We need an enclosed automatic wet bench for solar cell makers who still carry wafers between open baths by hand. They lose batches to uneven timing and people stand over hot caustic. One batch is fifty square 125 mm wafers, 15 kg with its wet carrier. It gets three chemical steps (caustic texturing up to 85 °C, dilute hydrofluoric and hydrochloric acid), a rinse after each, and comes out dry. A rinse has to dump and cover the wafers again within a minute. Dirty work goes in at one end and clean work comes out at the other, lifted over an edge no higher than 1 m. Nobody may be able to reach anything that moves dangerously (ISO 13854, 13855, 13857).

The customers' clean rooms are 20 to 25 °C. We get 11.5 by 3 m of floor, everything that sticks out included, under a 3 m ceiling, and 4.5 t dry. It all comes in through an opening 2 m wide and 2.6 m high. Power comes from above: 400 V three-phase, 40 A, with about 21.6 kW connected. Exhaust is by 200 and 110 mm pipes overhead, 4,500 m³/h in total. Air at 6 bar, pure water at 3 bar, nitrogen, chemicals and drains are at the rear. If every bath leaked at once, it must all stay inside. Operator screens mount on VESA 100.

We'll build about six a year, to order. It's a mid-priced machine: uptime sells it, but we can't gold-plate it. We have the usual equipment builder's shop, with sheet metal, welding, machining, plastics fabrication, printing, wiring and a test bay, and suppliers for castings, mouldings, extrusions, gears, coatings and circuit boards.

---

**What the chemistry and the room dictate**

Three chemical baths, three rinses and a dryer make seven tanks. An eighth washes the hooks that carry the wafers, so they don't drag acid back to the start. With a load and an unload point there are ten stations. The working load is 15 kg, moved in acid fumes over open liquid. Everything near the baths must therefore resist the chemistry or be sealed away from it.

**One row, with the hoist along the front**

One row takes 1,125 mm of depth from back wall to apron, about 500 in front for a transport lane and about 500 behind for pumps and exhaust: 2,130 in all. A second row would bring that to 3,255, over the 3 m allowed. So the tanks stand in one row at 830 pitch in a housing 8,330 long.

A gantry above the baths would shed grease and wear into them. Behind the baths it would block plumbing and exhaust. The hoist therefore runs along the window wall and reaches over the row with an arm.

A single frame 8.3 m long would be hard to turn in a building. Five bays, each 1,660 long and 2,310 high, go through the opening and are bolted together inside. Each is welded from S235 tube, mostly 50 mm square, and powder coated. Posts have a 6 mm wall, enough to tap M6.

**Polypropylene for everything wet**

Polypropylene withstands these baths and can be welded. Stainless steel would pit in hydrochloric fumes, and moulds make no sense at six a year. Panels and tank ends are routed from sheet. Tank bodies, plenums and covers are cut flat and bent hot over a form, with an inside radius. Strips are sawn. The price is growth: a 1,657 mm panel grows about 0.23 mm/K more than its steel frame. Panels get 9 mm holes for M6 screws and 3 mm gaps, good for 13 K. The room needs 5; how far the hot baths warm the deck must be worked out.

A tank is 760 by 300 by 275 inside, 63 l. Hot tanks have three ribs under the floor against creep. To cover the wafers takes 185 mm of water: 0.76 × 0.30 × 0.185 m = 42 l. At 75 l/min, 60 through the floor sparger and 15 through spray nozzles, that is 34 s. A DN 65 valve should dump the tank in about 9 s.

**Three catch basins and moving air**

Each deck is a kerbed pan with its own drain. Each bay's floor is a kerbed sump of about 125 l with a leak sensor. Below all this lies a welded tray: 8.33 × 2.13 m × 40 mm is 710 l, less 50 for the frame's base tubes, against about 600 l in all tanks, overflow channels, heaters and filters.

Slots in the back wall draw fumes off each bath. At 765 m³/h per bay, 0.035 m² of slot gives 6 m/s. Five bays need 3,825 m³/h, which leaves 675 for the 110 mm vents of the rear compartments. A pressure switch on each plenum shuts down pumps, heaters and fans if exhaust fails.

**Travel: 7,650 mm**

A 40 mm ball screw 8 m long whips near 100 rpm, yet with a 40 mm lead it would have to turn at 1,200. A belt would be one long, stretchy loop. Rack and pinion divides with the bays: 1,660 mm is exactly 249 teeth at 6.667 mm pitch, so the teeth run on across joints. Rails and racks bridge the frame joints and butt in mid-bay.

The loaded hoist is estimated at 87 kg. At 2 m/s² it needs 174 N plus seal drag. The 750 W servo gives 2.39 N m × 10 / 0.0297 m, or 750 N after losses. Even if all 87 kg hung at the bath centre, 0.85 m out, each of the four size 25 blocks would carry 2.5 kN from the tilting moment, and about 3 kN with weight and acceleration, of its 26.5 kN. At 0.8 m/s the hoist has 28 J. Past the limit switch the motor is held to its rated 750 N, which adds 10 J over the shock absorber's 13 mm. Each end stop absorbs 41 J. That leaves 3 J for the spinning rotor, used up by 0.8 kg cm² at 2,570 rpm. Most 750 W servos have more, so a stronger absorber or a lower speed is needed before a run into the stop at full speed is tested.

Rails, rack and carriage run in a plastic housing purged with air, its slot closed by two rubber lips.

**Lift: 700 mm**

The carrier is picked up 265 mm above its seat in a bath. Raised, its underside is at 1,306, which clears an open lid at 1,255. Slide, arm, jaws and payload weigh 39 kg, or 380 N. A 400 W servo on a 20 by 10 ball screw gives 710 N. Its 1.6 N m brake faces 0.6 N m. Even with all 39 kg at the bath centre, 0.63 m out, each of the four size 20 blocks sees about 0.9 kN of its 17.8 kN.

Carriage and column are aluminium 6061, milled and anodised, because they live behind covers. The arm hangs over the baths, so it is a welded 316 box tube of 40 by 4 with two cheeks, sheathed in PFA. Where the cheeks end, half the payload and one jaw give 101 N × 0.26 m on 5,800 mm³, about 5 MPa. Stiffness matters, not strength.

**Hooks that hold without air**

Gripping by friction would drop the carrier when air fails. Two polypropylene hook plates slide 30 mm under four pins instead and hold by shape. Each 20 mm cylinder closes with 141 N, against a few newtons of friction. The carrier has PTFE ends, since a carrier of polypropylene alone would float.

**Shuttles, lids and dryer**

A shuttle takes the carrier 1,115 mm from the operator to the hoist on two 30 mm rods. Its rodless cylinder runs at 2.0 bar: 491 mm² × 0.20 MPa = 98 N, less 45 N for seals, leaves about 53 N, below the 75 N allowed for touch. Sliding 18 kg takes about 35 N. At 2.4 bar the push would be 73 N, and seals that run in would soon use up the last 2 N. The carrier stops 37.5 mm short of the lip, more than a finger's 25 but not a hand's 100. A stroke 10 mm longer would leave only 2.5 mm to spare, and welded polypropylene can be out by that much. A light barrier stands 278 mm before the hooks, where a 0.1 s stop asks for 200 at 14 mm resolution. Braking 87 kg from 0.8 m/s with 750 N takes 0.09 s of the 0.14 that 278 mm allow. If barrier, relay and drive need more than the rest, the hoist must run slower near the hatch. Below its beams, sills narrow the hatch to gaps of at most 16 mm.

Each hot tank has a lid. Its sheet weighs 1.7 kg at 0.22 m, 3.6 N m against the actuator's 5.3. The dryer raises 21 kg, or 206 N, slowly out of hot water with a 400 N screw slide, while nitrogen blows through the carrier.

**Bought parts and lines**

Drives, guides, valves, pumps, heaters, fan units, safety parts and terminals are bought. Connected load: four heaters 12 kW, temperature control unit 6, pumps 0.7, servos 1.15, fans 0.6, gas heater 0.6, 24 V supply 0.5, the loading screen's adapter 0.1; in all just under 21.7 kW.

The energy chain is fixed at mid-travel, so its run is 3.9 m instead of nearly twice that. A node in each bay gathers sensors and valves, which keeps most wiring inside its bay. Every bath has its own waste line, so acid and alkali don't meet in the drains. An emergency stop, an open window or a hand in a light barrier stops all eleven drives.

**Building it and getting back in**

The tray's floor is welded on site and the equipped bays are stood in it, bolted and dowelled. Then rails and racks go on, then the hoist, built on a bench. A jack screw sets the pinion into mesh. Roofs, windows, end walls and stations close the line, and then the tray gets its rims.

Doors along the front and screwed panels at the rear give access. Drain and dump valves hang in unions and come out sideways, so they don't keep a tank from being lifted out.

**Check against the brief**

- Batch of fifty, 15 kg: met in drive force on every axis; the dryer slide's tipping load, with the cradle at most 206 N × 0.55 m or 113 N m, is to be checked against its rating, then tested.
- Baths to 85 °C: the materials allow it; creep of the tank floors, and whether 3 kW holds the heat while a lid is open, to be tested.
- Dump and cover within a minute: about 43 s by calculation, to be tested.
- Dry wafers: to be tested.
- Loading edge: met, 905 mm.
- Floor: met, 10,300 by 2,670 mm with the far terminal swung out, and 2,740 with it turned to its worst angle.
- Ceiling: met, 2,560 mm. Opening: met, 1,660 by 2,310 mm per bay.
- Dry mass: estimated at 3,700 kg, to be weighed.
- Power: 31 A of 40 with evenly loaded phases, but 21.65 kW of about 21.6, with nothing spare for the lamps. Their load must be added and the buyer asked about the excess.
- Exhaust: 3,825 m³/h for the baths and up to 675 for the vents, to be set and measured.
- Leaks: met, 660 l for about 600.
- Guarding: at the lip a finger's gap is met with 12.5 mm to spare before tolerances, a hand's missed by 62.5; the stroke must shorten or the push be proved harmless. Barrier resolution and hoist speed are to be settled, then stopping time and the shuttle's push, about 53 N of the 75 allowed, to be measured.
- VESA 100: met, M4 holes 100 mm apart each way.
- Supplies: met in place, with unions in the rear strip and power through the roof.
- Price: not costed yet; due before release.

Weak spots: a 3 kW heater needs at least 95 minutes to bring 63 l from 20 to 85 °C. One hoist serves every bath, so it can limit the throughput; a timetable must show that no batch overstays in a bath. The housing's rubber lips will wear. Polypropylene rules out hot oxidising acids.

design.py (build123d, millimetres) builds the pieces and their assembly, and ends with product, the parts list, where each made piece names the folder of its shop programs. Part 1 of 8:

FILE: design.py
"""Enclosed batch wet bench: five bays of baths, a carrier hoist on the window side and a shuttle station at each end.

x runs across the line (0 at the window wall), y along it (0 at the load wall), z up.
Wall panels are sketched in the coordinates of their bay or station, so that their heights are heights above the floor.
"""

import math
from collections import Counter
from functools import cache

from build123d import *


# ---------------------------------------------------------------- housing
BAY, BAY_COUNT, WALL = 1660, 5, 15
LENGTH, WIDTH, HEIGHT = BAY_COUNT * BAY + 2 * WALL, 2130, 2310
SKIRT = 80  # the walls begin this high, over the black base frame
MID = -995  # x of the line of baths and stations
SHEET, LINING, THIN = 10, 12, 6  # polypropylene sheet for tanks and stations, for roofs and floors, for covers
ROUT_R = 6  # inside corners of routed panels
SIDE_SEAM, END_SEAM = 1250, 1187  # butt welds between lower and upper panels
TRAY_T, TRAY_RIM, RIM_OUT, TRAY_OUT, TRAY_SECTIONS = 10, 50, 12, 22, 7
TRAY_STEP = (LENGTH + 2 * TRAY_OUT) / TRAY_SECTIONS
SIDE_RIM_L = (LENGTH + 2 * RIM_OUT) / BAY_COUNT
END_WINDOW = (-1375, -560, 1340, 2150)
END_WINDOW_R, PANE_T, PANE_LAP, END_FRAME_W = 55, 6, 20, 50
WINDOW = (110, BAY - 110, 1335, 1965)
PANE_W, PANE_H, PANE_Z, PANE_START = 770, 662, 1318, 80
GROOVE_W, GROOVE_DEEP, GROOVE_X = 7, 10, (6.5, 18.5)
PANE_TRACK_W, PANE_TRACK_T, PANE_LIFT = 45, 20, 12  # a pane is lifted this far into its upper track to come out
INTERLOCK_Y, INTERLOCK_IN, INTERLOCK_EARS, TAG = (96, BAY - 96), 34, 20, (24, 18, 3)  # a switch and a tag for each pane
HANDLE_H, HANDLE_FLAT, HANDLE_OUT, HANDLE_T = 510, 255, 62, 18
PANE_TRAVEL = WINDOW[1] - HANDLE_T - PANE_START - PANE_W
DOOR_PITCH, DOOR_GAP, DOOR_T, DOOR_Z, DOOR_H, DOOR_LAP = 410, 2, 8, 250, 715, 20
DOOR_Y = [BAY / 2 + (k - 1.5) * DOOR_PITCH for k in range(4)]
LATCH_W, LATCH_H, LATCH_DROP, DOOR_STILE, PLAY, DOOR_PLAY = 80, 45, 53, 45, 0.2, 0.5
END_SCREW_Z = (207, 688, 1203)
LIMITER_D, GROWTH_HOLE, PANEL_GAP = 9, 9, 3  # sleeves keep small screw heads from crushing the plastic; wide holes and gaps let long panels grow
PANEL = (PANEL_GAP / 2, BAY - PANEL_GAP / 2)  # the ends of every long panel in its bay; the gaps are pointed with soft sealant
TONGUE_LIP, TONGUE_BEAD, TONGUE_RELIEF = 18, 4, 2  # a door tips out 5 degrees before it is lifted
WALL_SCREW_SINK = (18, 3.5)  # behind the doors; the wall slides under the heads
WALL_CLEAT_Z = (350, 1050, 1350, 2100)  # the end walls are screwed to the posts from inside
HATCH_TRIM, HATCH_LEDGE = (-1540, -505, 78, 3), (-1520, -505, 10, 12)  # over the load station: from, to, height, thickness
DUCT_X, DUCT_W, DUCT_DEEP = -350, 55, 25  # cable duct on the load wall
NAME_PLATE = (385, 1365, 2103, 2246)
NAME_PLATE_HOLES = [(y, z) for y in (NAME_PLATE[0] + 12, NAME_PLATE[1] - 12) for z in (NAME_PLATE[2] + 12, NAME_PLATE[3] - 12)]
TOWER_Y, TOWER_Z, TOWER_OUT, TOWER_D, LENS_H, TOWER_EARS = 70, 2033, 43, 52, 48, 21
SOUNDER_H, TOWER_CAP_H = 35, 10
CORD_Z, CORD_OUT, CORD_SWITCH_Y, CORD_EYE_Y, CORD_EARS = 1162, 22, 180, BAY - 70, 30
MONITOR_TRACK_X, MONITOR_BOLT_Z, MONITOR_CABLE_Z = -237, (1390, 1520), 1455

# ---------------------------------------------------------------- frame
TUBE, TUBE_WALL, TUBE_R, VENT_D = 50, 3, 6, 5
POST_WALL, POST_R = 6, 9  # thick enough to tap for M6
FOOT_PLATE_T, BASE_Z = 5, SKIRT - TUBE
FOOT_M, FOOT_H, FOOT_DISC, FOOT_HEAD = 16, 115, (48, 6), (10, 12)  # a foot is turned by the hexagon on top of its stem, and locked by a nut
FOOT_IN, FOOT_SLEEVE_D = 50, 24  # it stands this far from its post's face, in the open lane between two sumps
POST_Z, ROOF_Z = BASE_Z + FOOT_PLATE_T, HEIGHT - LINING
SPAN = BAY - 2 * TUBE
END_GAP = 4  # between a post and the plastic that spans the bay: room for the frame's 2 mm of stray, and for 27 K of warming
CLEAR_START, CLEAR_SPAN = TUBE + END_GAP, SPAN - 2 * END_GAP
FRONT_X = -WALL - TUBE / 2
POST_X = (FRONT_X, FRONT_X - TUBE - SPAN, -WIDTH + WALL + TUBE / 2)
POST_Y = (TUBE / 2, BAY - TUBE / 2)
SHORT_SPAN = POST_X[1] - POST_X[2] - TUBE
BAY_BOLT_Z, SLEEVE_D = (450, 2150), 20
TRACK_PIN_D, TRACK_PIN_Z = 12, 70  # a dowel this far above and below the track's middle ties each bay to the next
PANEL_SCREW_Z = (300, 900, 1400, 1600, 2200)
DECK_Z, DECK_BEAM = 750, 420  # top of the deck; its beams lie this far to each side of the baths' middle
BACK_X, BACK_SEAM = POST_X[1] + TUBE / 2, 1500  # rear face of the process room's back wall
APRON_X, APRON_TOP = -500, 1020
ROOF_SEAM = -1165
FAN_UNIT, FAN_X = (570, 1170, 250), -750
PLENUM_Z, PLENUM_DEEP, PLENUM_T, PLENUM_END = (980, 1450), 290, 8, 70
EXHAUST_D, EXHAUST_X, EXHAUST_Y, EXHAUST_TOP = 200, -1785, 400, 2400
VENT_STUB_D, VENT_STUB_AT = 110, (-1950, 1300)
ROOF_CABLE_AT = (-1705, 810)
LAMP_X, LAMP_W, LAMP_Z, LAMP_Y, LAMP_L, LAMP_D, LAMP_SCREW = -1500, 160, 1990, 885, 680, 26, 50
LAMP_FOOT_ANGLE = 18  # of the two screws in the round end of a lamp's door
NODE_Y, NODE_Z, NODE_EARS = 1050, 860, 115
BAY_TANKS = (BAY / 4, 3 * BAY / 4)
WATER_Z, MANIFOLD_Z, AIR_AT, FEED_Z = 820, 850, (NODE_Y + 90, 870), 945
STRIP_TOP, UNION_TAIL = 270, 25
# in the service strip: to each side of the bay's middle, and height
UNIONS = {"drain": (45, 150), "overflow": (85, 230), "spill": (140, 230), "rinse": (195, 230), "water": (30, 230), "fill": (90, 150), "deck": (0, 150), "air": (0, 192)}
WIDE_UNIONS = ("overflow", "spill", "rinse")  # DN 25
DECK_KERB_H, SUMP_KERB_H, SEAM_CAP, DECK_DRAIN_X = 20, 40, (38, 14, 4), -520  # the cap's width, height and wall
PAD_W, PAD_L, PAD_T, PAD_EARS, PAD_PORT = 40, 124, 20, 50, 8
AIR_VALVE_AT, AIR_VALVE_SIZE = (BAY / 2, 860), (70, 80, 90)  # y and z in the bay; width, height, depth
EXHAUST_SWITCH_AT, EXHAUST_SWITCH_SIZE = (250, 1200), (70, 70, 50)
LEAK_SENSOR_AT, LEAK_SENSOR_SIZE = (200, 160), (50, 60, 28)
WALL_SENSOR_Y, WALL_SENSOR_Z, WALL_SENSOR_SIZE, WALL_SENSOR_SCREWS = (370, 875), 1445, (44, 60, 16), [(-12, -20), (12, -20)]  # on the first back wall

# ---------------------------------------------------------------- stations (x about the line's middle, y outward negative)
STATION_HALF, HOOD_HALF, WELL_HALF = 485, 490, 320
HOOD_Z, LIP_Z, CHEEK_Z = 845, 905, 1190
LIP_Y, WELL_Y, KNEE_Y = -985, -915, -245
FRONT_Y, CREASE_Z, TOE_Y = -960, 690, -890
SLOPE = math.degrees(math.atan2(CHEEK_Z - LIP_Z, KNEE_Y - WELL_Y))
UNDERCUT = math.degrees(math.atan2(TOE_Y - FRONT_Y, CREASE_Z - SKIRT))
HATCH_TOP, WELL_IN = 1125, 110
LEG_X, LEG_Y, STUB_L = STATION_HALF - SHEET - TUBE / 2, (-610, -TUBE / 2), 240
SIDE_SCREW_Z, STATION_BOLT_Z = (216, 672), 450
STATION_DOOR_W, STATION_DOOR_H, STATION_DOOR_Z, STATION_DOOR_T, STATION_DOOR_Y = 266, 435, 150, 5, (-451, -183)
CLEAT_W, CLEAT_T, CLEAT_L, CLEAT_START, CLEAT_SCREWS = 50, 20, 430, 60, (50, 380)
CHEEK_X = (HOOD_HALF + WELL_HALF) / 2
WELL_SCREW_S, WELL_SCREW_Y, LEFT_START_Y = 355, -198, -948  # a screw up the slope and one behind the knee; the lit button on the left cheek
START_S, STOP_S, TOUCH_S = 96, 142, 288  # up the right cheek, from the lip
TOUCH_W, TOUCH_L, BUTTON_HOLE = 118, 185, 22.3
BUTTON_PANEL, BUTTON_RECESS, BUTTON_NOTCH = 4, 38, (3.2, 24.1)  # IEC 60947-5-1: thinned from behind, with a notch against turning
BARRIER_Y, BARRIER_Z, BARRIER_W, BARRIER_H, BARRIER_SCREWS = 10, 975, 50, 125, [(-80, -37), (-80, 37)]
FIELD_U, FIELD_H, FIELD_BODY = -42, 310, 30  # its row of beams stands behind the well's side and looks through a slot
MUTING_AT, MUTING_HOLE, MUTING_REACH, MUTING_DIP = (-265, 1005), 16, 60, 35  # a beam that sees the carrier come; its screw lies outward and down from it
STATION_CABLE_AT, BED_HOLE, CHILLER_HOLE = (385, 600), (90, -300), (-1775, 400)
SHELF_X, SHELF_Z, FASCIA_Y, FASCIA_Z = -1885, 790, -820, 620
FASCIA_BLOCK, FASCIA_SCREW_Z = (25, 80, 20), 700
CHILLER_X, CHILLER_Y, CHILLER_W, CHILLER_L, CHILLER_KNEE, CHILLER_H = -1695, -875, 310, 700, 477, 600

# ---------------------------------------------------------------- carrier and shuttle
CARRIER_HALF, CARRIER_W, CARRIER_H, CARRIER_T, CARRIER_Z = 292, 205, 175, 12, 880
ROD_D, PIN_Y, PIN_Z, PIN_L, SEAT_NOTCH = 16, 68, 110, 18, 8
CARRIER_RODS = [(-PIN_Y, PIN_Z, -90), (PIN_Y, PIN_Z, 90), (-PIN_Y, 40, -90), (PIN_Y, 40, 90), (-35, 16, 0), (35, 16, 0)]  # y, z, turn of the slots
KEEPER_Z, ROD_COLLAR = 155, (22, 5)
ROD_SOCKET, ROD_FLAT, SLOT_MOUTH = 5, 5.5, 6  # each rod's end has a flat this far from its axis, each slot a lead-in
ROD_L, ROD_SHOULDER = 2 * (CARRIER_HALF - CARRIER_T + ROD_SOCKET), CARRIER_HALF - CARRIER_T - 0.3
FINGER_T, FINGER_ROOT, FINGER_BARB, FINGER_SLIT = 4, 138, 0.8, 4.4  # the keeper rod snaps in behind a finger
VEE_HALF, VEE_H, VEE_TIP, KEY_T = 22, 26, 3, 20  # a vee in each end finds a key on the shuttle from 18 mm aside
WAFER, WAFER_T, WAFER_COUNT, WAFER_PITCH, SLOT_W, SLOT_DEEP = 125, 0.5, 50, 10, 2, 4
NEST_H, NEST_T, NEST_HALF, HORN_H = 48, 12, 310, 20
LOAD_Y, PICK_Y = -775, 340  # the carrier stops more than a finger's 25 mm short of the lip (ISO 13854)
SHUTTLE_STROKE = PICK_Y - LOAD_Y
BED_Y, BED_TOP = (-940, PICK_Y + 150), DECK_Z + WALL
GUIDE_D, GUIDE_X, GUIDE_Z, GUIDE_Y, GUIDE_SOCKET = 30, 200, 795, (-910, PICK_Y + 115), 15
BLOCK_W, BLOCK_T, BUSH_OD, BUSH_Y = 54, 25, 34, 70
TABLE_FLOAT, BED_SCREW_X = 2, 270  # the table slides on two sleeves that are screwed tight to its driver, so the rods alone carry it
TABLE_TOP, TABLE_HALF = CARRIER_Z + SEAT_NOTCH - NEST_H, 100
SLIDER_TOP = TABLE_TOP - WALL - TABLE_FLOAT
RODLESS, RODLESS_CAP, RODLESS_FOOT, SLIDER_L, SLIDER_HOLES = 45, 40, 8, 120, 40
RODLESS_L = SHUTTLE_STROKE + SLIDER_L + 2 * RODLESS_CAP
RODLESS_FEET = [LOAD_Y + SHUTTLE_STROKE / 2 + s * (RODLESS_L / 2 + 12) for s in (-1, 1)]
RODLESS_SLOT = 16  # the cylinder's inner foot fixes the pick point; its outer foot has a slot, since the bed shrinks and grows more than the barrel
SILL_GAP, SILL_Y = 4, BARRIER_Y + FIELD_U - 5  # a sill shuts the hatch below the beams; what moves passes it closer than a fingertip
SILL_H = TABLE_TOP - WALL - SILL_GAP - BED_TOP
MUTING_LEAD, MUTING_SUNK = 70, 2  # in each well side, a switch this far before and behind the beams sees the table's edge
MUTING_SWITCH_AT = [(BARRIER_Y + FIELD_U + s * MUTING_LEAD, TABLE_TOP - WALL / 2) for s in (-1, 1)]

# ---------------------------------------------------------------- baths
TANK_PITCH = BAY / 2
TANK_Y = [WALL + TANK_PITCH * (k + 1.5) for k in range(8)]  # etch, rinse, etch, rinse, etch, rinse, hook wash, dryer
ETCH, RINSE, DRYER = (0, 2, 4), (1, 3, 5, 6), 7
HOT = (*ETCH, DRYER)
TANK_HALF_L, TANK_HALF_W, TANK_FLOOR, TANK_RIM = 380, 150, 575, 850  # inside
TANK_RIB_H, TANK_RIB_PITCH = 40, 180  # three ribs across the floor of each hot tank
COLLAR_HALF_L, COLLAR_HALF_W, COLLAR_TOP = 435, 220, 880  # outside of the overflow channel
FLANGE_HALF_L, FLANGE_HALF_W, FLANGE_TOP = 445, 270, DECK_Z + WALL
DRAIN_AT, INLET_AT, PROBE_AT, CHANNEL_Y = (320, 0), (-290, 0), (340, 110), -185  # the valve hangs at the end nearest the service doors
WAFER_GAPS = [(k - WAFER_COUNT / 2) * WAFER_PITCH for k in range(WAFER_COUNT + 1)]
SPARGER_X, SPARGER_W, SPARGER_H, SPARGER_WALL, SPARGER_ROOF, SPARGER_ROW, SPARGER_HOLE = (-320, 270), 60, 25, 8, 5, 15, 2
SUCTION_AT, LEVEL_AT, OVERFLOW_AT = ((x, CHANNEL_Y) for x in (-300, 200, 320))  # in the overflow channel's floor; a rinse tank has a second overflow in the suction's place
SPIGOT_D, SPIGOT_HOLE, SPIGOT_BORE, SPIGOT_COLLAR, SPIGOT_L = 20, 25, 14, 32, 40
WEIR_D, WEIR_HOLE, WEIR_BORE, WEIR_COLLAR = 32, 36, 27, 42
BARBS = [(0, 18), (0.75, 16), (0, 9), (0.75, 7), (-1, 0)]  # of a hose tail: proud of it, and back from its tip
STANDPIPE_D, STANDPIPE_WALL, STANDPIPE_TOP = 40, 3.7, TANK_RIM + 6  # a hot bath spills to waste before it reaches the collar's rim
DRAIN_L, DUMP_D, DUMP_BORE, DUMP_L, DUMP_Z = 90, 75, 65, 170, 170  # DN 65 empties a rinse tank in about 9 s
# the valves' screwed unions: pipe, bore, collar, thread, pitch, nut, and the O-ring's inside and cord
DRAIN_UNION, DUMP_UNION = (25, SPIGOT_BORE, 32, 36, 3, 48, 20, 2.5), (DUMP_D, DUMP_BORE, 100, 105, 4, 125, 78, 3.5)
TAILPIECE_L, UNION_COLLAR, UNION_THREAD, UNION_GRIP = 65, 8, 20, 16
VALVE_TOP, DRAIN_HEAD, DUMP_HEAD = TANK_FLOOR - TAILPIECE_L, (56, 72, 55), (100, 190, DUMP_L / 2)  # an actuator: diameter, reach, and depth under the top
DUMP_LEG, SADDLE_W, SADDLE_BACK = VALVE_TOP - DUMP_L - TAILPIECE_L - DUMP_Z, 110, 40
TANK_SEAL, SEAL_GROOVE = (418, 228, 10, 6), (12, 4)  # half length, half width, and the strip; its groove in the deck
SPRAY_D, SPRAY_Y, SPRAY_Z, SPRAY_DIP, FEED_D, FEED_TAIL = 20, 135, TANK_RIM + 10, 45, 10, 26
SPRAY_WALL, NOZZLE_THREAD, NOZZLE_X = 3.4, 5, range(-275, 326, 100)  # the opposite bar is turned round, so that its nozzles stand between these
GAS_RISE, GAS_WALL, GAS_HOLE = 35, 2, 1  # the dryer's two bars blow hot nitrogen up through the carrier as it leaves the water, until rods and slots are dry
TANK_SCREWS, TANK_SLOT = [(0, s * 248) for s in (1, -1)], (18, 7)  # the first under the lid's hinge, the second in a slot: a hot tank grows away from its hinge
PROBE_THREAD, SEAL_T, SEAL_SQUEEZED = 26, 2, 1.6
HINGE_Y, HINGE_Z, LID_SHAFT_D, LUG_X, LUG_T, LUG_R, LID_REAR, LID_T = 245, 795, 16, 280, 20, 20, -340, 5  # a raised carrier clears an open lid by 50
SHEATH = 0.25  # the fluoropolymer coat on all steel in and over the baths
LID_SHAFT_COATED, LID_PIN_HOLE = LID_SHAFT_D + 2 * SHEATH, 4.95
LID_SHAFT_X = (BACK_X + 5 - MID, LUG_X + 2 * LUG_T)
HUB_D, HUB_PIN_X, ACTUATOR_EARS, MANIFOLD_EARS = 40, BACK_X + WALL + 14 - MID, 42, 62
TOP_UP_BLOCK, RINSE_BLOCK = (40, 28, 16), (55, 44, 25)  # a manifold: half its width, its valve heads, and half their pitch
DRYER_X, DRYER_STROKE, DRYER_Z, DRYER_FOOT_T, CRADLE_T = -555, 300, 940, 20, 6
DRYER_SCREWS, DRYER_SPACER_D, DRYER_PLATE_W, DRYER_PLATE_T = [(x, y) for x in (-20, 20) for y in (-48, 48)], 14, 130, 15
SKID_X, SKID_W, SKID_L, SKID_T = -1800, 500, 600, 25
PLANT = {"Pump": (130, CHANNEL_Y, 80), "Heater": (-130, -170, 70), "Filter": (-130, 50, 80), "Dosing pump": (130, 20, 55),
         "Starter": (-140, 222, 52), "Fill valve": (0, 0, 42)}  # x, y on the skid; half the pitch of the feet
RESERVOIR_AT, GAS_HEATER_H = (90, 200), 250  # the dryer has a gas heater in the dosing pump's place, and no canister

# ---------------------------------------------------------------- hoist
TRAVEL, LIFT_DOWN, LIFT_UP, JAW_STROKE = LENGTH - 2 * PICK_Y, 265, 435, 30
PAYLOAD = 15  # kg, a wet carrier
OVERRUN = 10  # from the last working place to the buffer; the limit switch trips halfway
TRACK_Z, TRACK_H, TRACK_W, TRACK_WALL, TRACK_R, TRACK_SKIM = 1130, 200, 60, 8, 12, 2
TRACK_FACE = -WALL - TUBE - TRACK_W + TRACK_SKIM
RAIL_PITCH, RAIL_Z, CARRIAGE_BLOCK_Y = 60, 72, 140
# profile rails: width, height, waist, hole, counterbore and its depth | block: top, gap, width, length, hole pitches, thread and its depth
RAIL = {25: (23, 22, 16.6, 7, 11, 9), 20: (20, 17.5, 14.6, 6, 9.5, 8.5), 15: (15, 15, 11, 4.5, 7.5, 5.3)}
RUNNER = {25: (40, 5.5, 48, 84, 35, 35, 6, 8), 20: (30, 4.6, 44, 77.5, 36, 32, 5, 6), 15: (28, 4.3, 34, 61.4, 26, 26, 4, 5)}
PINION_TEETH, RACK_PITCH = 28, 20 / 3  # helical, module 2: each rack has whole teeth, so the pitch runs on across the joints
PINION_D, PINION_Y, PINION_Z, GEAR_RATIO = PINION_TEETH * RACK_PITCH / math.pi, 175, TRACK_Z - 6, 10
PINION_HUB_D, PINION_SCREW_AT = 42, (0, 20.5, 27)
RACK_W, RACK_H, RACK_HOLE_Z = 24, 22, 14  # its height and holes are measured from the pitch line
RACK_Y, END_RAIL_L = (60, 300, 540, 780), 820  # rails and racks bridge the bays' joints and butt in mid-bay; the rack's screws, from a joint
TRACK_RIB = (PINION_Z + PINION_D / 2 + RACK_H - TRACK_Z, RAIL_Z - RAIL[25][0] / 2)  # rack and upper rail lie against its two shoulders
TRACK_FIXINGS = [(sum(TRACK_RIB) / 2, (k + 0.5) * BAY / 4) for k in range(4)]  # holes in the rib hold the beam while it is milled
GEARBOX_FLANGE, GEARBOX_L, GEARBOX_PILOT, GEARBOX_HOLES = (85, 128), 95, 70, (34, 54)  # its screws are reached past the motor
MESH_SET, GEARBOX_WASHER_T = 1, 1.6  # the gearbox slides this far up and down in its slots, to set 0.08 to 0.2 of backlash
JACK_W, JACK_H, JACK_T, JACK_SCREWS, JACK_L = 86, 16, 12, [(-35, 0), (35, 0)], 40  # a screw in this block lifts it into mesh, and bears the teeth's thrust
PLATE_T, CARRIAGE_HALF, CARRIAGE_H = 20, 220, 200
CARRIAGE_BACK = TRACK_FACE - RUNNER[25][0]
CARRIAGE_FACE = CARRIAGE_BACK - PLATE_T
NECK_STOCK, NECK_SKIM, NECK_H = 90, 1, 80  # the neck carries the column through the slot of the track's housing, level with the gearbox
NECK_T = NECK_STOCK - 2 * NECK_SKIM
COLUMN_BACK = CARRIAGE_FACE - NECK_T
BUFFER_D, BUFFER_H, BUFFER_STUD, SWITCH_L = 30, 20, 20, 35
SHOCK_D, SHOCK_L, SHOCK_NOSE, SHOCK_STROKE = 20, 75, 12, 13  # takes 41 J; the loaded hoist at full speed has 28
SWITCH_FACE, STOP_BUFFER_AT, STOP_SWITCH_AT = 7, (50, 11), (50, -15)  # a switch lies deeper than its buffer can give
END_STOP_Z, END_STOP_H, END_STOP_OUT, END_STOP_T, END_STOP_SCREW = TRACK_Z - 19, 80, 70, 20, 30
END_STOP_Y = PICK_Y - OVERRUN - CARRIAGE_HALF - SHOCK_STROKE - SHOCK_NOSE - END_STOP_T / 2
TRACK_COVER_W, TRACK_COVER_SCREWS, COVER_CABLE_Y, GUARD_CABLE_Y = 95, (300, BAY - 300), 88, 110
TRACK_X, GUARD_FACE = -WALL - TUBE - TRACK_W / 2, FRONT_X - TUBE / 2 - SHEET
HOUSING_FRONT, HOUSING_TOP, HOUSING_BOTTOM = CARRIAGE_FACE - 29, TRACK_Z + TRACK_H / 2 + SHEET + THIN, 994  # a hood and a pan shut rails, rack and carriage in
HOUSING_SLOT, LIP_LEAN = 52, 8  # half the slot between them; its two lips lean outward, and fold that way
PAN_SCREWS = [(y, HOUSING_BOTTOM - 30) for y in range(80, BAY, 500)]
CHAIN_X, CHAIN_W, CHAIN_H, CHAIN_R, CHAIN_PITCH, CHAIN_LINK, CHAIN_BAR = COLUMN_BACK - 36, 93, 35, 75, 46, 8, 5  # energy chain, 77 x 25 inside
CHAIN_Y, CHAIN_RUN, CHAIN_END, CHAIN_SCREWS = PICK_Y - 205, 3930, 60, (15, 45)  # the bend's centre; from there to the fixed end; an end bracket
CHAIN_TOP, CHAIN_GUIDE_H, GLIDE_L = 2 * CHAIN_R + CHAIN_H + CHAIN_BAR, 80, 760
RISE_Y = CHAIN_Y + CHAIN_RUN + 65  # the hoist's cables come up through the trough's floor
CHAIN_LANES = [CHAIN_X + 12 * (n - 2.5) for n in range(6)]
COLUMN_W, COLUMN_STOCK, COLUMN_WALL, COLUMN_SKIM = 180, 80, 10, 1.5
COLUMN_DEEP = COLUMN_STOCK - 2 * COLUMN_SKIM
COLUMN_FACE = COLUMN_BACK - COLUMN_DEEP
COLUMN_BOLTS = [(y, z) for y in (-72, -48, 48, 72) for z in (-28, 28)]  # from the neck's middle
COLUMN_DOWELS, DOWEL_HOLE, DOWEL_SLIP = [(-60, 0), (60, 0)], 7.98, 8.05
DOWEL_IN, DOWEL_DEEP = 13, 14.5
SLIDE_Z, SLIDE_H, LIFT_RAIL_Y, LIFT_BLOCK_Z, RISER_T = 1395, 220, 65, 70, 35
SLIDE_BACK = COLUMN_FACE - RUNNER[20][0] - RISER_T
COLUMN_EDGE = LIFT_RAIL_Y + RAIL[20][0] / 2  # a milled shoulder locates one rail and both bearing blocks
FOOT_TOP, HEAD_Z = SLIDE_Z - SLIDE_H / 2 - LIFT_DOWN - OVERRUN - BUFFER_H, SLIDE_Z + SLIDE_H / 2 + LIFT_UP + OVERRUN + BUFFER_H
BEARING_BLOCK_T, BEARING_BLOCK_OUT, BEARING_BLOCK_SCREW, BUFFER_OUT = 30, 64, 30, 48
COLUMN_Z, COLUMN_TOP = FOOT_TOP - BEARING_BLOCK_T, HEAD_Z + BEARING_BLOCK_T
LIFT_RAIL_L, LIFT_RAIL_Z = HEAD_Z - FOOT_TOP - 10, (HEAD_Z + FOOT_TOP) / 2
SCREW_D, SCREW_LEAD, SCREW_OUT, JOURNAL_D = 20, 10, 33, 15
SCREW_X = COLUMN_FACE - SCREW_OUT
FIXED_BEARING, FLOATING_BEARING = (15, 35, 11), (15, 32, 9)  # 7202 and 6002
LANTERN_SPIGOT, LANTERN_NIP = 3, 0.3  # the lantern centres in the bearings' seat and stands on their outer rings
SHOULDER_Z = COLUMN_TOP - LANTERN_SPIGOT - 2 * FIXED_BEARING[2]
NUT_D, NUT_CIRCLE, NUT_BLOCK_H = 36, 47, 40  # DIN 69051 flanged nut
NUT_HOLES = [(NUT_CIRCLE / 2 * math.sin(math.radians(a)), NUT_CIRCLE / 2 * math.cos(math.radians(a))) for a in (0, 45, 135, 180, 225, 315)]
NUT_BLOCK_SCREWS = [(y, z) for y in (-30, 30) for z in (-10, 10)]
LANTERN_H, LANTERN_SCREW = 64, 43
COUPLING_Z, COUPLING_SCREWS, COUPLING_CLAMP, GEARBOX_CLAMP = 11, (6, 34), (4, 10.5), (5, 13.5, 80)  # clamp screws: seat, and distance from the axis
SERVO_750, SERVO_400 = (80, 135, 70, 45, 19, 35), (60, 150, 50, 35, 14, 30)  # flange, length, pilot, bolt radius, shaft and its length
COVER_HALF, COVER_FRONT, COVER_SLOT, COVER_TOP, COVER_SCREW_Z = 124, COLUMN_FACE - 116, 32, 2230, (1295, 1895)
LIP_T, LIP_GRIP, LIP_PARTED, LIP_TAPER = 1, 10, (1310, 1540), 70  # two rubber lips close the cover's slot, and part round the arm
COLUMN_X, SIDE_Y = COLUMN_BACK - COLUMN_DEEP / 2, -(COLUMN_W / 2 + COVER_HALF - THIN) / 2  # cables rise between column and cover
MOTOR_END = CARRIAGE_FACE - GEARBOX_L - SERVO_750[1]
MOTOR_HOOD_X, MOTOR_HOOD_Y, MOTOR_HOOD_TOP = MOTOR_END - 7, 230, PINION_Z + 70
PLOUGH_IN, PLOUGH_T, PLOUGH_NOSE, PLOUGH_X = 42, 4, 70, HOUSING_FRONT + 8  # two ploughs lead the housing's lips round neck and gearbox
LOWER_BACK_SCREW_Z, KEY_HOLE, COLUMN_FLOOR_T, TOW_HALF = COLUMN_Z + 35, 8, COLUMN_Z - DECK_Z - CHAIN_TOP, 30
# in the column's floor, a close hole for each cable: x, y, diameter
FLOOR_HOLES = {"travel motor": (MOTOR_END + 55, PINION_Y, 11), "travel encoder": (MOTOR_END + 15, PINION_Y, 8), "lift motor": (CHAIN_LANES[3], 5, 11),
               "lift encoder": (CHAIN_LANES[2], -5, 8), "control": (CHAIN_LANES[4], SIDE_Y - 5, 9), "air": (CHAIN_LANES[5], SIDE_Y + 5, 9),
               "switch out": (COLUMN_FACE - BUFFER_OUT, -LIFT_RAIL_Y, 6), "switch in": (COLUMN_FACE, SIDE_Y, 6)}
BOARD_W, BOARD_H, BOARD_Z, BOARD_HOLES, STANDOFF_H = 70, 110, 1790, (58, 98), 6
PLUGS = {"control": (11, -44), "valve": (-7.5, -44), "lower switch": (-18, -44), "upper switch": (-18, 44), "arm": (-28, 0)}  # on the board
VALVE_Z = 1620
ARM, ARM_WALL, ARM_R, ARM_Z, ARM_TIP, ARM_FLANGE_T, ARM_CHEEK_T = 40, 4, 6, 1338, -1340, 10, 5
ARM_ROOT = SLIDE_BACK - PLATE_T - ARM_FLANGE_T
ARM_L, ARM_CHEEK_Z = ARM_ROOT - ARM_TIP, ARM_Z - ARM / 2 + 8
ARM_FLANGE_SCREWS = [(y, z) for y in (-38, 38) for z in (-70, 70)]
ARM_CHEEK = [(-1040, 1385), (-886, 1385), (ARM_ROOT, 1455)]  # its upper edge
ARM_CABLE_X, ARM_CABLE_Z, ARM_DROP_X = ARM_ROOT - 45, SLIDE_Z + SLIDE_H / 2 + 25, MID + 40
ARM_LINES, ARM_LINE_D, GROMMET_HOLE = [(0, -6), (0, 0), (0, 6), (5, 0)], 4, 24  # two air tubes, the sensors' cable and the purge, as they pass a grommet
JAW_RAIL_X, JAW_RAIL_L, JAW_X, JAW_BLOCK_L, JAW_BLOCK_H, JAW_HALF = 220, 120, 248, 110, 40, 32  # from the line's middle, open; rails and runners stay inside the shroud
HOOK_X, HOOK_T, HOOK_R, HOOK_W, HOOK_GAP, HOOK_SCREW_Y = 326, 12, 10, 16, 9, 22
HOOK_SEAT = CARRIER_Z + PIN_Z - ROD_D / 2 - HOOK_GAP + HOOK_R
JAW_TOP = ARM_Z - ARM / 2 - RUNNER[15][0]
JAW_Z = JAW_TOP - JAW_BLOCK_H / 2
CYLINDER_SQ, CYLINDER_L, CYLINDER_HOLES, CYLINDER_NOSE = 35.5, 67, 11, 6
BRACKET_HOLE = 6  # wide for M5: the cylinder is set in line with the jaw's rail
CYLINDER_X = HOOK_X - JAW_BLOCK_L - JAW_STROKE - CYLINDER_NOSE - CYLINDER_L
SHROUD_Z, SHROUD_T, SHROUD_HALF_W, SHROUD_HALF_L = JAW_TOP - JAW_BLOCK_H - 8, 4, 42, 294
SHROUD_END_X, SHROUD_END_SCREW_Z, JAW_GAP = 287, 60, 0.25  # the purge leaves by this gap round each coated jaw block

# ---------------------------------------------------------------- terminals and cabinet
PIVOT_OUT, PIVOT_Z, FAR_PIVOT_X, FAR_DROP = 60, 1250, 150, 80
MONITOR_W, MONITOR_H, MONITOR_T, MONITOR_AT, SCREEN_W, SCREEN_H = 420, 320, 46, (22, -124, 382), 340, 230
SCREEN_RISE, SCREEN_ROOM, SCREEN_SINK, SCREEN_BED = 5, 1.5, 4, 1  # the glass lies on foam tape in a recess
KEY_TRAY_W, KEY_TRAY_L, KEY_TRAY_T, KEY_TRAY_TILT, KEY_TRAY_AT, KEY_TRAY_LIP, KEY_SCREWS = 420, 225, 3, 18, (30, -135, -38), 48, (60, -115)
CABINET_BAY, CABINET_Y, CABINET_Z = 2, 1150, 1875
CABINET_W, CABINET_H, CABINET_DEEP, CABINET_T, CABINET_LIP, BATTEN_T = 800, 640, 220, 2, 30, 20
CABINET_SCREWS = [(u, v) for u in (-370, 370) for v in (-270, 270)]
CABINET_COVER_SCREWS = [(u, s * (CABINET_H / 2 - 19)) for u in (-340, 340) for s in (-1, 1)]
EARTH_WASHER_T, EARTH_LUG_T, EARTH_BARREL = 0.7, 1, (8, 10, 22)  # the crimp barrel's diameter, start and end
CABINET_SLOT, CABINET_LANE = (-350, 360), 60  # the cables pass its floor and roof this far from the back
CABINET_GAP, CABINET_SEAL = 3, (10, 5)  # between its ends and the cover; the foam strip there
CABINET_EARTH, REAR_STOP_AT, GLAND_D, SHAFT_SQ, SHAFT_SOCKET = (315, 180), (1260, 1600), 32, 6, 20
CLINCH = {4: (7.9, 2, 5.4), 6: (11, 4, 8.7)}  # self-clinching nuts: body, its height, shank
# switchgear: place on the cabinet's back, width, height, depth
GEAR = {"Isolator": (340, -100, 70, 90, 90), "Breaker bank": (125, 160, 215, 90, 75), "Contactor": (-30, 160, 55, 90, 95), "Safety relay": (-120, 160, 45, 100, 115),
        "Controller": (-260, 160, 170, 100, 75), "Power supply": (235, -100, 81, 232, 31), "Stepper drive": (100, -100, 35, 118, 75),
        "Travel drive": (-60, -100, 70, 170, 170), "Lift drive": (-200, -100, 50, 170, 140), "Control breaker": (270, 160, 36, 90, 75), "Motion relay": (148, -100, 45, 100, 115),
        "DC breakers": (-265, -100, 50, 90, 75)}
ISOLATOR_AT = (CABINET_Y - GEAR["Isolator"][0], CABINET_Z + GEAR["Isolator"][1])  # on the rear panel

PITCH = {3: 0.5, 4: 0.7, 5: 0.8, 6: 1, 8: 1.25, 12: 1.75, 16: 2, 20: 2.5}
CLEAR = {3: 3.4, 4: 4.5, 5: 5.5, 6: 6.6, 8: 9, 12: 13}
X, Y, Z = Vector(1, 0, 0), Vector(0, 1, 0), Vector(0, 0, 1)
CUT, SIDES = Mode.SUBTRACT, (-1, 1)
LOW = (Align.CENTER, Align.CENTER, Align.MIN)


# ================================================================ features
def on(at, z=Z, x=None):
    """The place at a point whose own z (and x) axis points the given way."""
    return Location(Plane(origin=at, z_dir=z, x_dir=x or (Y if abs(Vector(z).X) > 0.5 else X)))


def along(x, y=0, z=0):
    """For a panel sketched in y and z, whose thickness runs from x toward +x."""
    return on((x, y, z), X, Y)


def across(y, x=0, z=0):
    """For a panel sketched in x and z, whose thickness runs from y toward -y."""
    return on((x, y, z), -Y, X)


def grid(half_u, half_v):
    return [(u, v) for u in (-half_u, half_u) for v in (-half_v, half_v)]


def rect(x0, x1, y0, y1, r=0, mode=Mode.ADD):
    """Sketch: a rectangle between its edges."""
    with Locations(((x0 + x1) / 2, (y0 + y1) / 2)):
        if r:
            RectangleRounded(abs(x1 - x0), abs(y1 - y0), r, mode=mode)
        else:
            Rectangle(abs(x1 - x0), abs(y1 - y0), mode=mode)


def outline(*corners, mode=Mode.ADD):
    """Sketch: a polygon whose corners are (x, y), or (x, y, radius) if rounded."""
    face = Face(Wire.make_polygon([c[:2] for c in corners]))
    for x, y, r in (c for c in corners if len(c) == 3):
        face = face.fillet_2d(r, [face.vertices().sort_by_distance((x, y, 0))[0]])
    add(face if face.normal_at().Z > 0 else -face, mode=mode)


def holes(d, points):
    """Sketch: round holes."""
    with Locations(*points):
        Circle(d / 2, mode=CUT)


def slot(at, length, width, angle=0):
    """Sketch: a slot with round ends."""
    with Locations(at):
        SlotOverall(length, width, rotation=angle, mode=CUT)


def button_holes(points, mode=Mode.ADD):
    """Sketch: holes for 22 mm controls, each with its notch."""
    width, over_all = BUTTON_NOTCH
    with Locations(*points):
        Circle(BUTTON_HOLE / 2, mode=mode)
        with Locations((0, over_all - BUTTON_HOLE / 2 - 4)):
            SlotOverall(8, width, rotation=90, mode=mode)


def block(x0, x1, y0, y1, z0, z1, mode=Mode.ADD):
    """Part: a box between its faces."""
    with Locations(((x0 + x1) / 2, (y0 + y1) / 2, (z0 + z1) / 2)):
        Box(abs(x1 - x0), abs(y1 - y0), abs(z1 - z0), mode=mode)


def boss(d, length, points, way=Z, mode=Mode.ADD):
    """Part: cylinders that start at the points and run the given way."""
    with Locations(*[on(p, way) for p in points]):
        Cylinder(d / 2, length, align=LOW, mode=mode)


def bore(d, depth, points, way=-Z, lead=0):
    """Part: holes drilled from the points the given way, with a lead-in chamfer if wanted."""
    boss(d, depth, points, way, CUT)
    if lead:
        with Locations(*[on(p, way) for p in points]):
            Cone(d / 2 + lead, d / 2, lead, align=LOW, mode=CUT)


def tap(m, depth, points, way=-Z):
    """Part: blind tapped holes; the core hole goes two pitches deeper than the thread."""
    bore(m, depth, points, way)
    bore(round(m - PITCH[m], 1), depth + 2 * PITCH[m], points, way)


def fold_section(path, t, r):
    """The section of a strip folded along a path of corners, lying to its left, with inside radius r."""
    points = [Vector(*p) for p in path]
    ways = [(b - a).normalized() for a, b in zip(points, points[1:])]
    near, far = [], []
    for p, before, after in zip(points, ways[:1] + ways, ways + ways[-1:]):
        q = p + Z.cross(before + after) * (t / (1 + before.dot(after)))
        turn = before.cross(after).Z
        radii = [(r + t,), (r,)] if turn > 1e-6 else [(r,), (r + t,)] if turn < -1e-6 else [(), ()]
        near.append((p.X, p.Y, *radii[0]))
        far.append((q.X, q.Y, *radii[1]))
    outline(*near, *far[::-1])


def sheet(x0, x1, y0, y1, t, screws=(), hole=CLEAR[6]):
    """A rectangular panel with clearance holes for M6."""
    with BuildPart() as panel:
        with BuildSketch():
            rect(x0, x1, y0, y1)
            if screws:
                holes(hole, screws)
        extrude(amount=t)
    return panel.part


def box_tube(length, w=TUBE, h=TUBE, wall=TUBE_WALL, r=TUBE_R):
    with BuildPart() as tube:
        with BuildSketch():
            RectangleRounded(w, h, r)
            rect(wall - w / 2, w / 2 - wall, wall - h / 2, h / 2 - wall, max(r - wall, 0), CUT)
        extrude(amount=length)
    return tube.part


def hexagon(across_flats, height, hole):
    with BuildPart() as nut:
        with BuildSketch():
            RegularPolygon(across_flats / 2, 6, major_radius=False)
            holes(hole, [(0, 0)])
        extrude(amount=height)
    return nut.part


def pipe(d, wall, length):
    with BuildPart() as tube:
        with BuildSketch():
            Circle(d / 2)
            Circle(d / 2 - wall, mode=CUT)
        extrude(amount=length)
    return tube.part


def barbed(d, root, tip):
    """Corners of a hose tail's outside, from its root to its tip."""
    return [(d / 2, root), *[(d / 2 + proud, tip - math.copysign(back, tip - root)) for proud, back in BARBS]]


def turned(*corners):
    """Part: a section of radii and heights, turned about z."""
    with BuildPart(mode=Mode.PRIVATE) as part:
        with BuildSketch(Plane.XZ):
            outline(*corners)
        revolve(axis=Axis.Z)
    return part.part


# ================================================================ tray
def make_tray_floor():
    return sheet(0, WIDTH + 2 * TRAY_OUT, 0, TRAY_STEP, TRAY_T)


def make_station_tray():
    return sheet(0, MID + STATION_HALF - SHELF_X + 2 * TRAY_OUT, 0, -TOE_Y, TRAY_T)


def rim(length):
    return sheet(0, length, 0, SHEET, TRAY_RIM - TRAY_T)


def make_side_rim():
    return rim(SIDE_RIM_L)


def make_right_rim():
    return rim(-MID - STATION_HALF - SHEET)


def make_left_rim():
    return rim(WIDTH + SHELF_X - SHEET)


def make_station_rim():
    return rim(-TOE_Y)


def make_front_rim():
    return rim(MID + STATION_HALF - SHELF_X + 2 * RIM_OUT)


# ================================================================ frame
def post(screw_heights, way):
    with BuildPart() as part:
        add(box_tube(ROOF_Z - POST_Z, wall=POST_WALL, r=POST_R))
        bore(SLEEVE_D + PLAY, TUBE, [(0, -TUBE / 2, z - POST_Z) for z in BAY_BOLT_Z], Y)
        bore(6, POST_WALL, [(TUBE / 2, 0, z - POST_Z) for z in PANEL_SCREW_Z], -X)
        for side in way:
            bore(6, POST_WALL, [(0, side * TUBE / 2, z - POST_Z) for z in screw_heights], -side * Y)
    return part.part


def make_post():
    return post((), ())


def make_corner_post():
    with BuildPart() as part:
        add(post(END_SCREW_Z, SIDES))
        bore(6, POST_WALL, [(-TUBE / 2, 0, z - POST_Z) for z in WALL_CLEAT_Z], X)
    return part.part


def make_track_post():
    """Carries the track at a bay's joint: a third bolt and two dowels, reamed with the bays set true."""
    with BuildPart() as part:
        add(make_post())
        bore(SLEEVE_D + PLAY, TUBE, [(0, -TUBE / 2, TRACK_Z - POST_Z)], Y)
        bore(TRACK_PIN_D, TUBE, [(0, -TUBE / 2, TRACK_Z + s * TRACK_PIN_Z - POST_Z) for s in SIDES], Y)
    return part.part


def make_bolt_sleeve():
    """Welded through a post, it takes the bolt's squeeze."""
    return pipe(SLEEVE_D, (SLEEVE_D - CLEAR[12]) / 2, TUBE)


def vented_tube(length, feet=()):
    with BuildPart() as tube:
        add(box_tube(length))
        bore(VENT_D, TUBE_WALL, [(TUBE / 2, 0, length / 2)], -X)
        for z in feet:
            bore(FOOT_SLEEVE_D + PLAY, TUBE, [(TUBE / 2, 0, z)], -X)
    return tube.part


def make_long_tube():
    return vented_tube(SPAN)


def make_short_tube():
    return vented_tube(SHORT_SPAN)


def make_base_tube():
    return vented_tube(SPAN, [SPAN - FOOT_IN])


def make_short_base_tube():
    return vented_tube(SHORT_SPAN, [FOOT_IN, SHORT_SPAN - FOOT_IN])


def make_tie_tube():
    """Across each end of the line; the station is bolted to it."""
    with BuildPart() as tube:
        add(make_long_tube())
        bore(SLEEVE_D + PLAY, TUBE, [(0, -TUBE / 2, MID + s * LEG_X - BACK_X) for s in SIDES], Y)
    return tube.part


def make_foot_plate():
    """Shuts a post's foot against what is spilt in the tray."""
    with BuildPart() as plate:
        with BuildSketch():
            RectangleRounded(TUBE, TUBE, POST_R)
        extrude(amount=FOOT_PLATE_T)
    return plate.part


def make_foot_sleeve():
    """Tapped for a levelling foot, and welded through a base tube."""
    return pipe(FOOT_SLEEVE_D, (FOOT_SLEEVE_D - FOOT_M) / 2, TUBE)


def make_levelling_foot():
    with BuildPart() as foot:
        boss(*FOOT_DISC, [(0, 0, 0)])
        boss(FOOT_M, FOOT_H - FOOT_HEAD[1], [(0, 0, 0)])
        with BuildSketch(Plane.XY.offset(FOOT_H)):
            RegularPolygon(FOOT_HEAD[0] / 2, 6, major_radius=False)
        extrude(amount=-FOOT_HEAD[1])
    return foot.part


def rail_holes(length):
    count = int((length - 16) // RAIL_PITCH) + 1
    return [(k - (count - 1) / 2) * RAIL_PITCH for k in range(count)]


def make_track_beam():
    face = TRACK_W / 2 - TRACK_SKIM
    with BuildPart() as beam:
        add(box_tube(BAY, TRACK_W, TRACK_H, TRACK_WALL, TRACK_R))
        block(face, TRACK_W, -TRACK_H, TRACK_RIB[0], 0, BAY, CUT)  # seats for rails and rack, ground on the welded frame
        block(face, TRACK_W, TRACK_RIB[1], TRACK_H, 0, BAY, CUT)
        rack_z = PINION_Z + PINION_D / 2 + RACK_HOLE_Z - TRACK_Z
        bore(6, TRACK_WALL, [(face, s * RAIL_Z, y % BAY) for s in SIDES for y in rail_holes(BAY)] + [(face, rack_z, s * y % BAY) for s in SIDES for y in RACK_Y], -X)
        bore(CLEAR[5], TRACK_W, [(TRACK_W / 2, *spot) for spot in TRACK_FIXINGS], -X)
        stop = END_STOP_Y - WALL
        bore(8, TRACK_WALL, [(face, END_STOP_Z - TRACK_Z + s * END_STOP_SCREW, y) for s in SIDES for y in (stop, BAY - stop)], -X)
        bore(6, TRACK_WALL, [(0, TRACK_H / 2, y) for y in TRACK_COVER_SCREWS], -Y)
    return beam.part


# ================================================================ shell
def door_wall(edge, t, centres, width, z0, height, door_t, stile):
    """A wall with a rebate for a row of flush doors, and an opening behind each."""
    with BuildPart() as wall:
        with BuildSketch():
            outline(*edge)
            for y in centres:
                rect(y - width / 2 + stile, y + width / 2 - stile, z0 + DOOR_LAP, z0 + height - DOOR_LAP, ROUT_R, CUT)
        extrude(amount=t)
        with BuildSketch(Plane.XY.offset(t)):
            rect(centres[0] - width / 2 - 1, centres[-1] + width / 2 + 1, z0, z0 + height + DOOR_PLAY, ROUT_R)
        extrude(amount=-door_t, mode=CUT)
    return wall.part

def make_door_wall():
    with BuildPart() as wall:
        add(door_wall([(PANEL[0], SKIRT), (PANEL[1], SKIRT), (PANEL[1], SIDE_SEAM), (PANEL[0], SIDE_SEAM)], WALL, DOOR_Y, DOOR_PITCH - DOOR_GAP, DOOR_Z, DOOR_H, DOOR_T, DOOR_STILE))
        screws = [(y, z, WALL - DOOR_T) for y in POST_Y for z in PANEL_SCREW_Z[:2]]
        bore(GROWTH_HOLE, WALL, screws)
        bore(*WALL_SCREW_SINK, screws)
        bore(6, WALL, [(CORD_EYE_Y, CORD_Z, WALL)])
    return wall.part


def make_first_door_wall():
    with BuildPart() as wall:
        add(make_door_wall())
        bore(5, WALL, [(CORD_SWITCH_Y + s * CORD_EARS, CORD_Z, WALL) for s in SIDES])
        bore(14, WALL, [(TOWER_Y, CORD_Z, WALL)])
    return wall.part


def make_window_wall():
    with BuildPart() as wall:
        with BuildSketch():
            rect(*PANEL, SIDE_SEAM, HEIGHT)
            rect(*WINDOW, 20, CUT)
        extrude(amount=WALL)
    return wall.part


def make_first_window_wall():
    with BuildPart() as wall:
        add(make_window_wall())
        bore(4, WALL, [(y, z, WALL) for y, z in NAME_PLATE_HOLES + [(TOWER_Y + s * TOWER_EARS, TOWER_Z) for s in SIDES]])
        bore(10, WALL, [(TOWER_Y, TOWER_Z, WALL)])
    return wall.part


def door(width, height, t):
    with BuildPart() as panel:
        with BuildSketch():
            rect(-width / 2, width / 2, 0, height, ROUT_R)
            rect(-LATCH_W / 2, LATCH_W / 2, height - LATCH_DROP - LATCH_H / 2, height - LATCH_DROP + LATCH_H / 2, ROUT_R, CUT)
        extrude(amount=t)
    return panel.part


def make_door():
    return door(DOOR_PITCH - DOOR_GAP, DOOR_H, DOOR_T)


def tongue(opening, ledge):
    """Welded inside a door's foot, it fills the opening's width and its step hooks behind the wall."""
    with BuildPart() as part:
        Box(opening - 2 * DOOR_PLAY, 50, WALL, align=(Align.CENTER, Align.MIN, Align.MIN))
        block(-opening, opening, 0, TONGUE_BEAD, WALL - ledge - DOOR_PLAY, WALL, CUT)
        block(-opening, opening, TONGUE_BEAD, TONGUE_LIP + ROUT_R, WALL - ledge - TONGUE_RELIEF, WALL, CUT)
    return part.part


def make_door_tongue():
    return tongue(DOOR_PITCH - DOOR_GAP - 2 * DOOR_STILE, WALL - DOOR_T)


def latch(door_t, ledge):
    """Flush slam latch: a finger cup that snaps into the door from behind, and a sprung pawl behind the wall."""
    behind, half = -ledge - DOOR_PLAY, LATCH_W / 2
    with BuildPart() as part:
        with BuildSketch():
            RectangleRounded(LATCH_W - PLAY, LATCH_H - PLAY, ROUT_R)
        extrude(amount=door_t + 1)
        block(-46, 46, -28, 28, -16, 0)
        block(-14, 14, 28, LATCH_DROP - DOOR_LAP + 10, -16, behind)
        block(-30, 12, -14, 14, -10, door_t + 1, CUT)
        for s in SIDES:
            block(s * (half - 3.5), s * (half + 1.5), -12, 12, -10, door_t + 1, CUT)
        with BuildSketch(Plane.XZ):  # two barbed arms
            for s in SIDES:
                outline(*[(s * x, z) for x, z in ((half - 2, -10), (half, -10), (half, door_t), (half + 0.7, door_t), (half - 0.2, door_t + 1.5), (half - 2, door_t + 1.5))])
        extrude(amount=10, both=True)
    return part.part


def make_door_latch():
    return latch(DOOR_T, WALL - DOOR_T)


def grooved_track(height, deep):
    with BuildPart() as track:
        block(0, CLEAR_SPAN, 0, PANE_TRACK_W, 0, height)
        for x in GROOVE_X:
            block(0, CLEAR_SPAN, x - GROOVE_W / 2, x + GROOVE_W / 2, height - deep, height, CUT)
    return track.part


def make_pane_track():
    with BuildPart() as track:
        add(grooved_track(PANE_TRACK_T, GROOVE_DEEP))
        bore(4, PANE_TRACK_T, [(y - CLEAR_START + s * INTERLOCK_EARS, INTERLOCK_IN, PANE_TRACK_T) for y in INTERLOCK_Y for s in SIDES])
    return track.part


def make_upper_pane_track():
    return grooved_track(PANE_TRACK_T + GROOVE_DEEP, GROOVE_DEEP + PANE_LIFT)


def make_window_tag():
    return sheet(-TAG[0] / 2, TAG[0] / 2, 0, TAG[1], TAG[2])


def make_pane():
    return sheet(0, PANE_W, 0, PANE_H, PANE_T)


def make_pane_handle():
    with BuildPart() as fin:
        with BuildSketch():
            outline((0, -HANDLE_H / 2), (30, -HANDLE_H / 2, 12), (HANDLE_OUT, -HANDLE_FLAT / 2, 200), (HANDLE_OUT, HANDLE_FLAT / 2, 200), (30, HANDLE_H / 2, 12), (0, HANDLE_H / 2))
        extrude(amount=HANDLE_T)
    return fin.part


def make_window_switch():
    with BuildPart() as switch:
        block(-28, 28, -8, 8, 0, 6)
        block(-14, 14, -8, 8, 6, 22)
        bore(CLEAR[4], 6, [(s * INTERLOCK_EARS, 0, 6) for s in SIDES])
    return switch.part


def make_lower_end_wall():
    edge = WELL_HALF + SHEET + ROUT_R
    with BuildPart() as wall:
        with BuildSketch():
            rect(-WIDTH, 0, SKIRT, END_SEAM)
            rect(MID - edge, MID + edge, DECK_Z - ROUT_R, HATCH_TOP, ROUT_R, CUT)
            holes(LIMITER_D + PLAY, [(FRONT_X, z) for z in END_SCREW_Z[:2]])
            holes(SLEEVE_D + 2 * PANEL_GAP, [(MID + s * LEG_X, STATION_BOLT_Z) for s in SIDES])
            holes(60, [(MID + s * STATION_CABLE_AT[0], STATION_CABLE_AT[1]) for s in SIDES])
            holes(60, [CHILLER_HOLE])
        extrude(amount=WALL)
    return wall.part


def make_upper_end_wall():
    with BuildPart() as wall:
        with BuildSketch():
            rect(-WIDTH, 0, END_SEAM, HEIGHT)
            rect(*END_WINDOW, END_WINDOW_R, CUT)
            holes(LIMITER_D + PLAY, [(FRONT_X, END_SCREW_Z[2])])
            holes(CLEAR[8], [(MONITOR_TRACK_X, z) for z in MONITOR_BOLT_Z])
            holes(20, [(MONITOR_TRACK_X, MONITOR_CABLE_Z)])
        extrude(amount=WALL)
    return wall.part


def make_wall_cleat():
    return sheet(-TUBE / 2, TUBE / 2, -40, 40, WALL, [(0, 0)], GROWTH_HOLE)


def make_hatch_trim():
    return sheet(*HATCH_TRIM[:2], 0, *HATCH_TRIM[2:])


def make_hatch_ledge():
    return sheet(*HATCH_LEDGE[:2], 0, *HATCH_LEDGE[2:])


def end_window(margin, mode=Mode.ADD):
    RectangleRounded(END_WINDOW[1] - END_WINDOW[0] + 2 * margin, END_WINDOW[3] - END_WINDOW[2] + 2 * margin, END_WINDOW_R + margin, mode=mode)


def make_end_pane():
    with BuildPart() as pane:
        with BuildSketch():
            end_window(PANE_LAP)
        extrude(amount=PANE_T)
    return pane.part


def make_end_pane_gasket():
    """Round the pane's edge, squeezed by a fifth; it lets pane and wall grow apart."""
    with BuildPart() as gasket:
        with BuildSketch():
            end_window(PANE_LAP + SEAL_T)
            end_window(PANE_LAP, CUT)
        extrude(amount=PANE_T)
    return gasket.part


def make_end_pane_frame():
    with BuildPart() as frame:
        with BuildSketch():
            end_window(END_FRAME_W)
            end_window(5, CUT)
        extrude(amount=WALL)
        with BuildSketch(Plane.XY.offset(WALL)):
            end_window(PANE_LAP + SEAL_SQUEEZED)
        extrude(amount=-PANE_T, mode=CUT)
    return frame.part


def make_service_strip():
    """Stays in place under the rear panels and carries the unions; spare holes let air into the exhausted compartment."""
    with BuildPart() as strip:
        with BuildSketch():
            rect(*PANEL, SKIRT, STRIP_TOP)
            for kind, (y, z) in UNIONS.items():
                holes(WEIR_HOLE if kind in WIDE_UNIONS else SPIGOT_HOLE, sorted({(BAY / 2 + s * y, z) for s in SIDES}))
            holes(DUMP_D + PLAY, [(y, DUMP_Z) for y in BAY_TANKS])
        extrude(amount=WALL)
    return strip.part
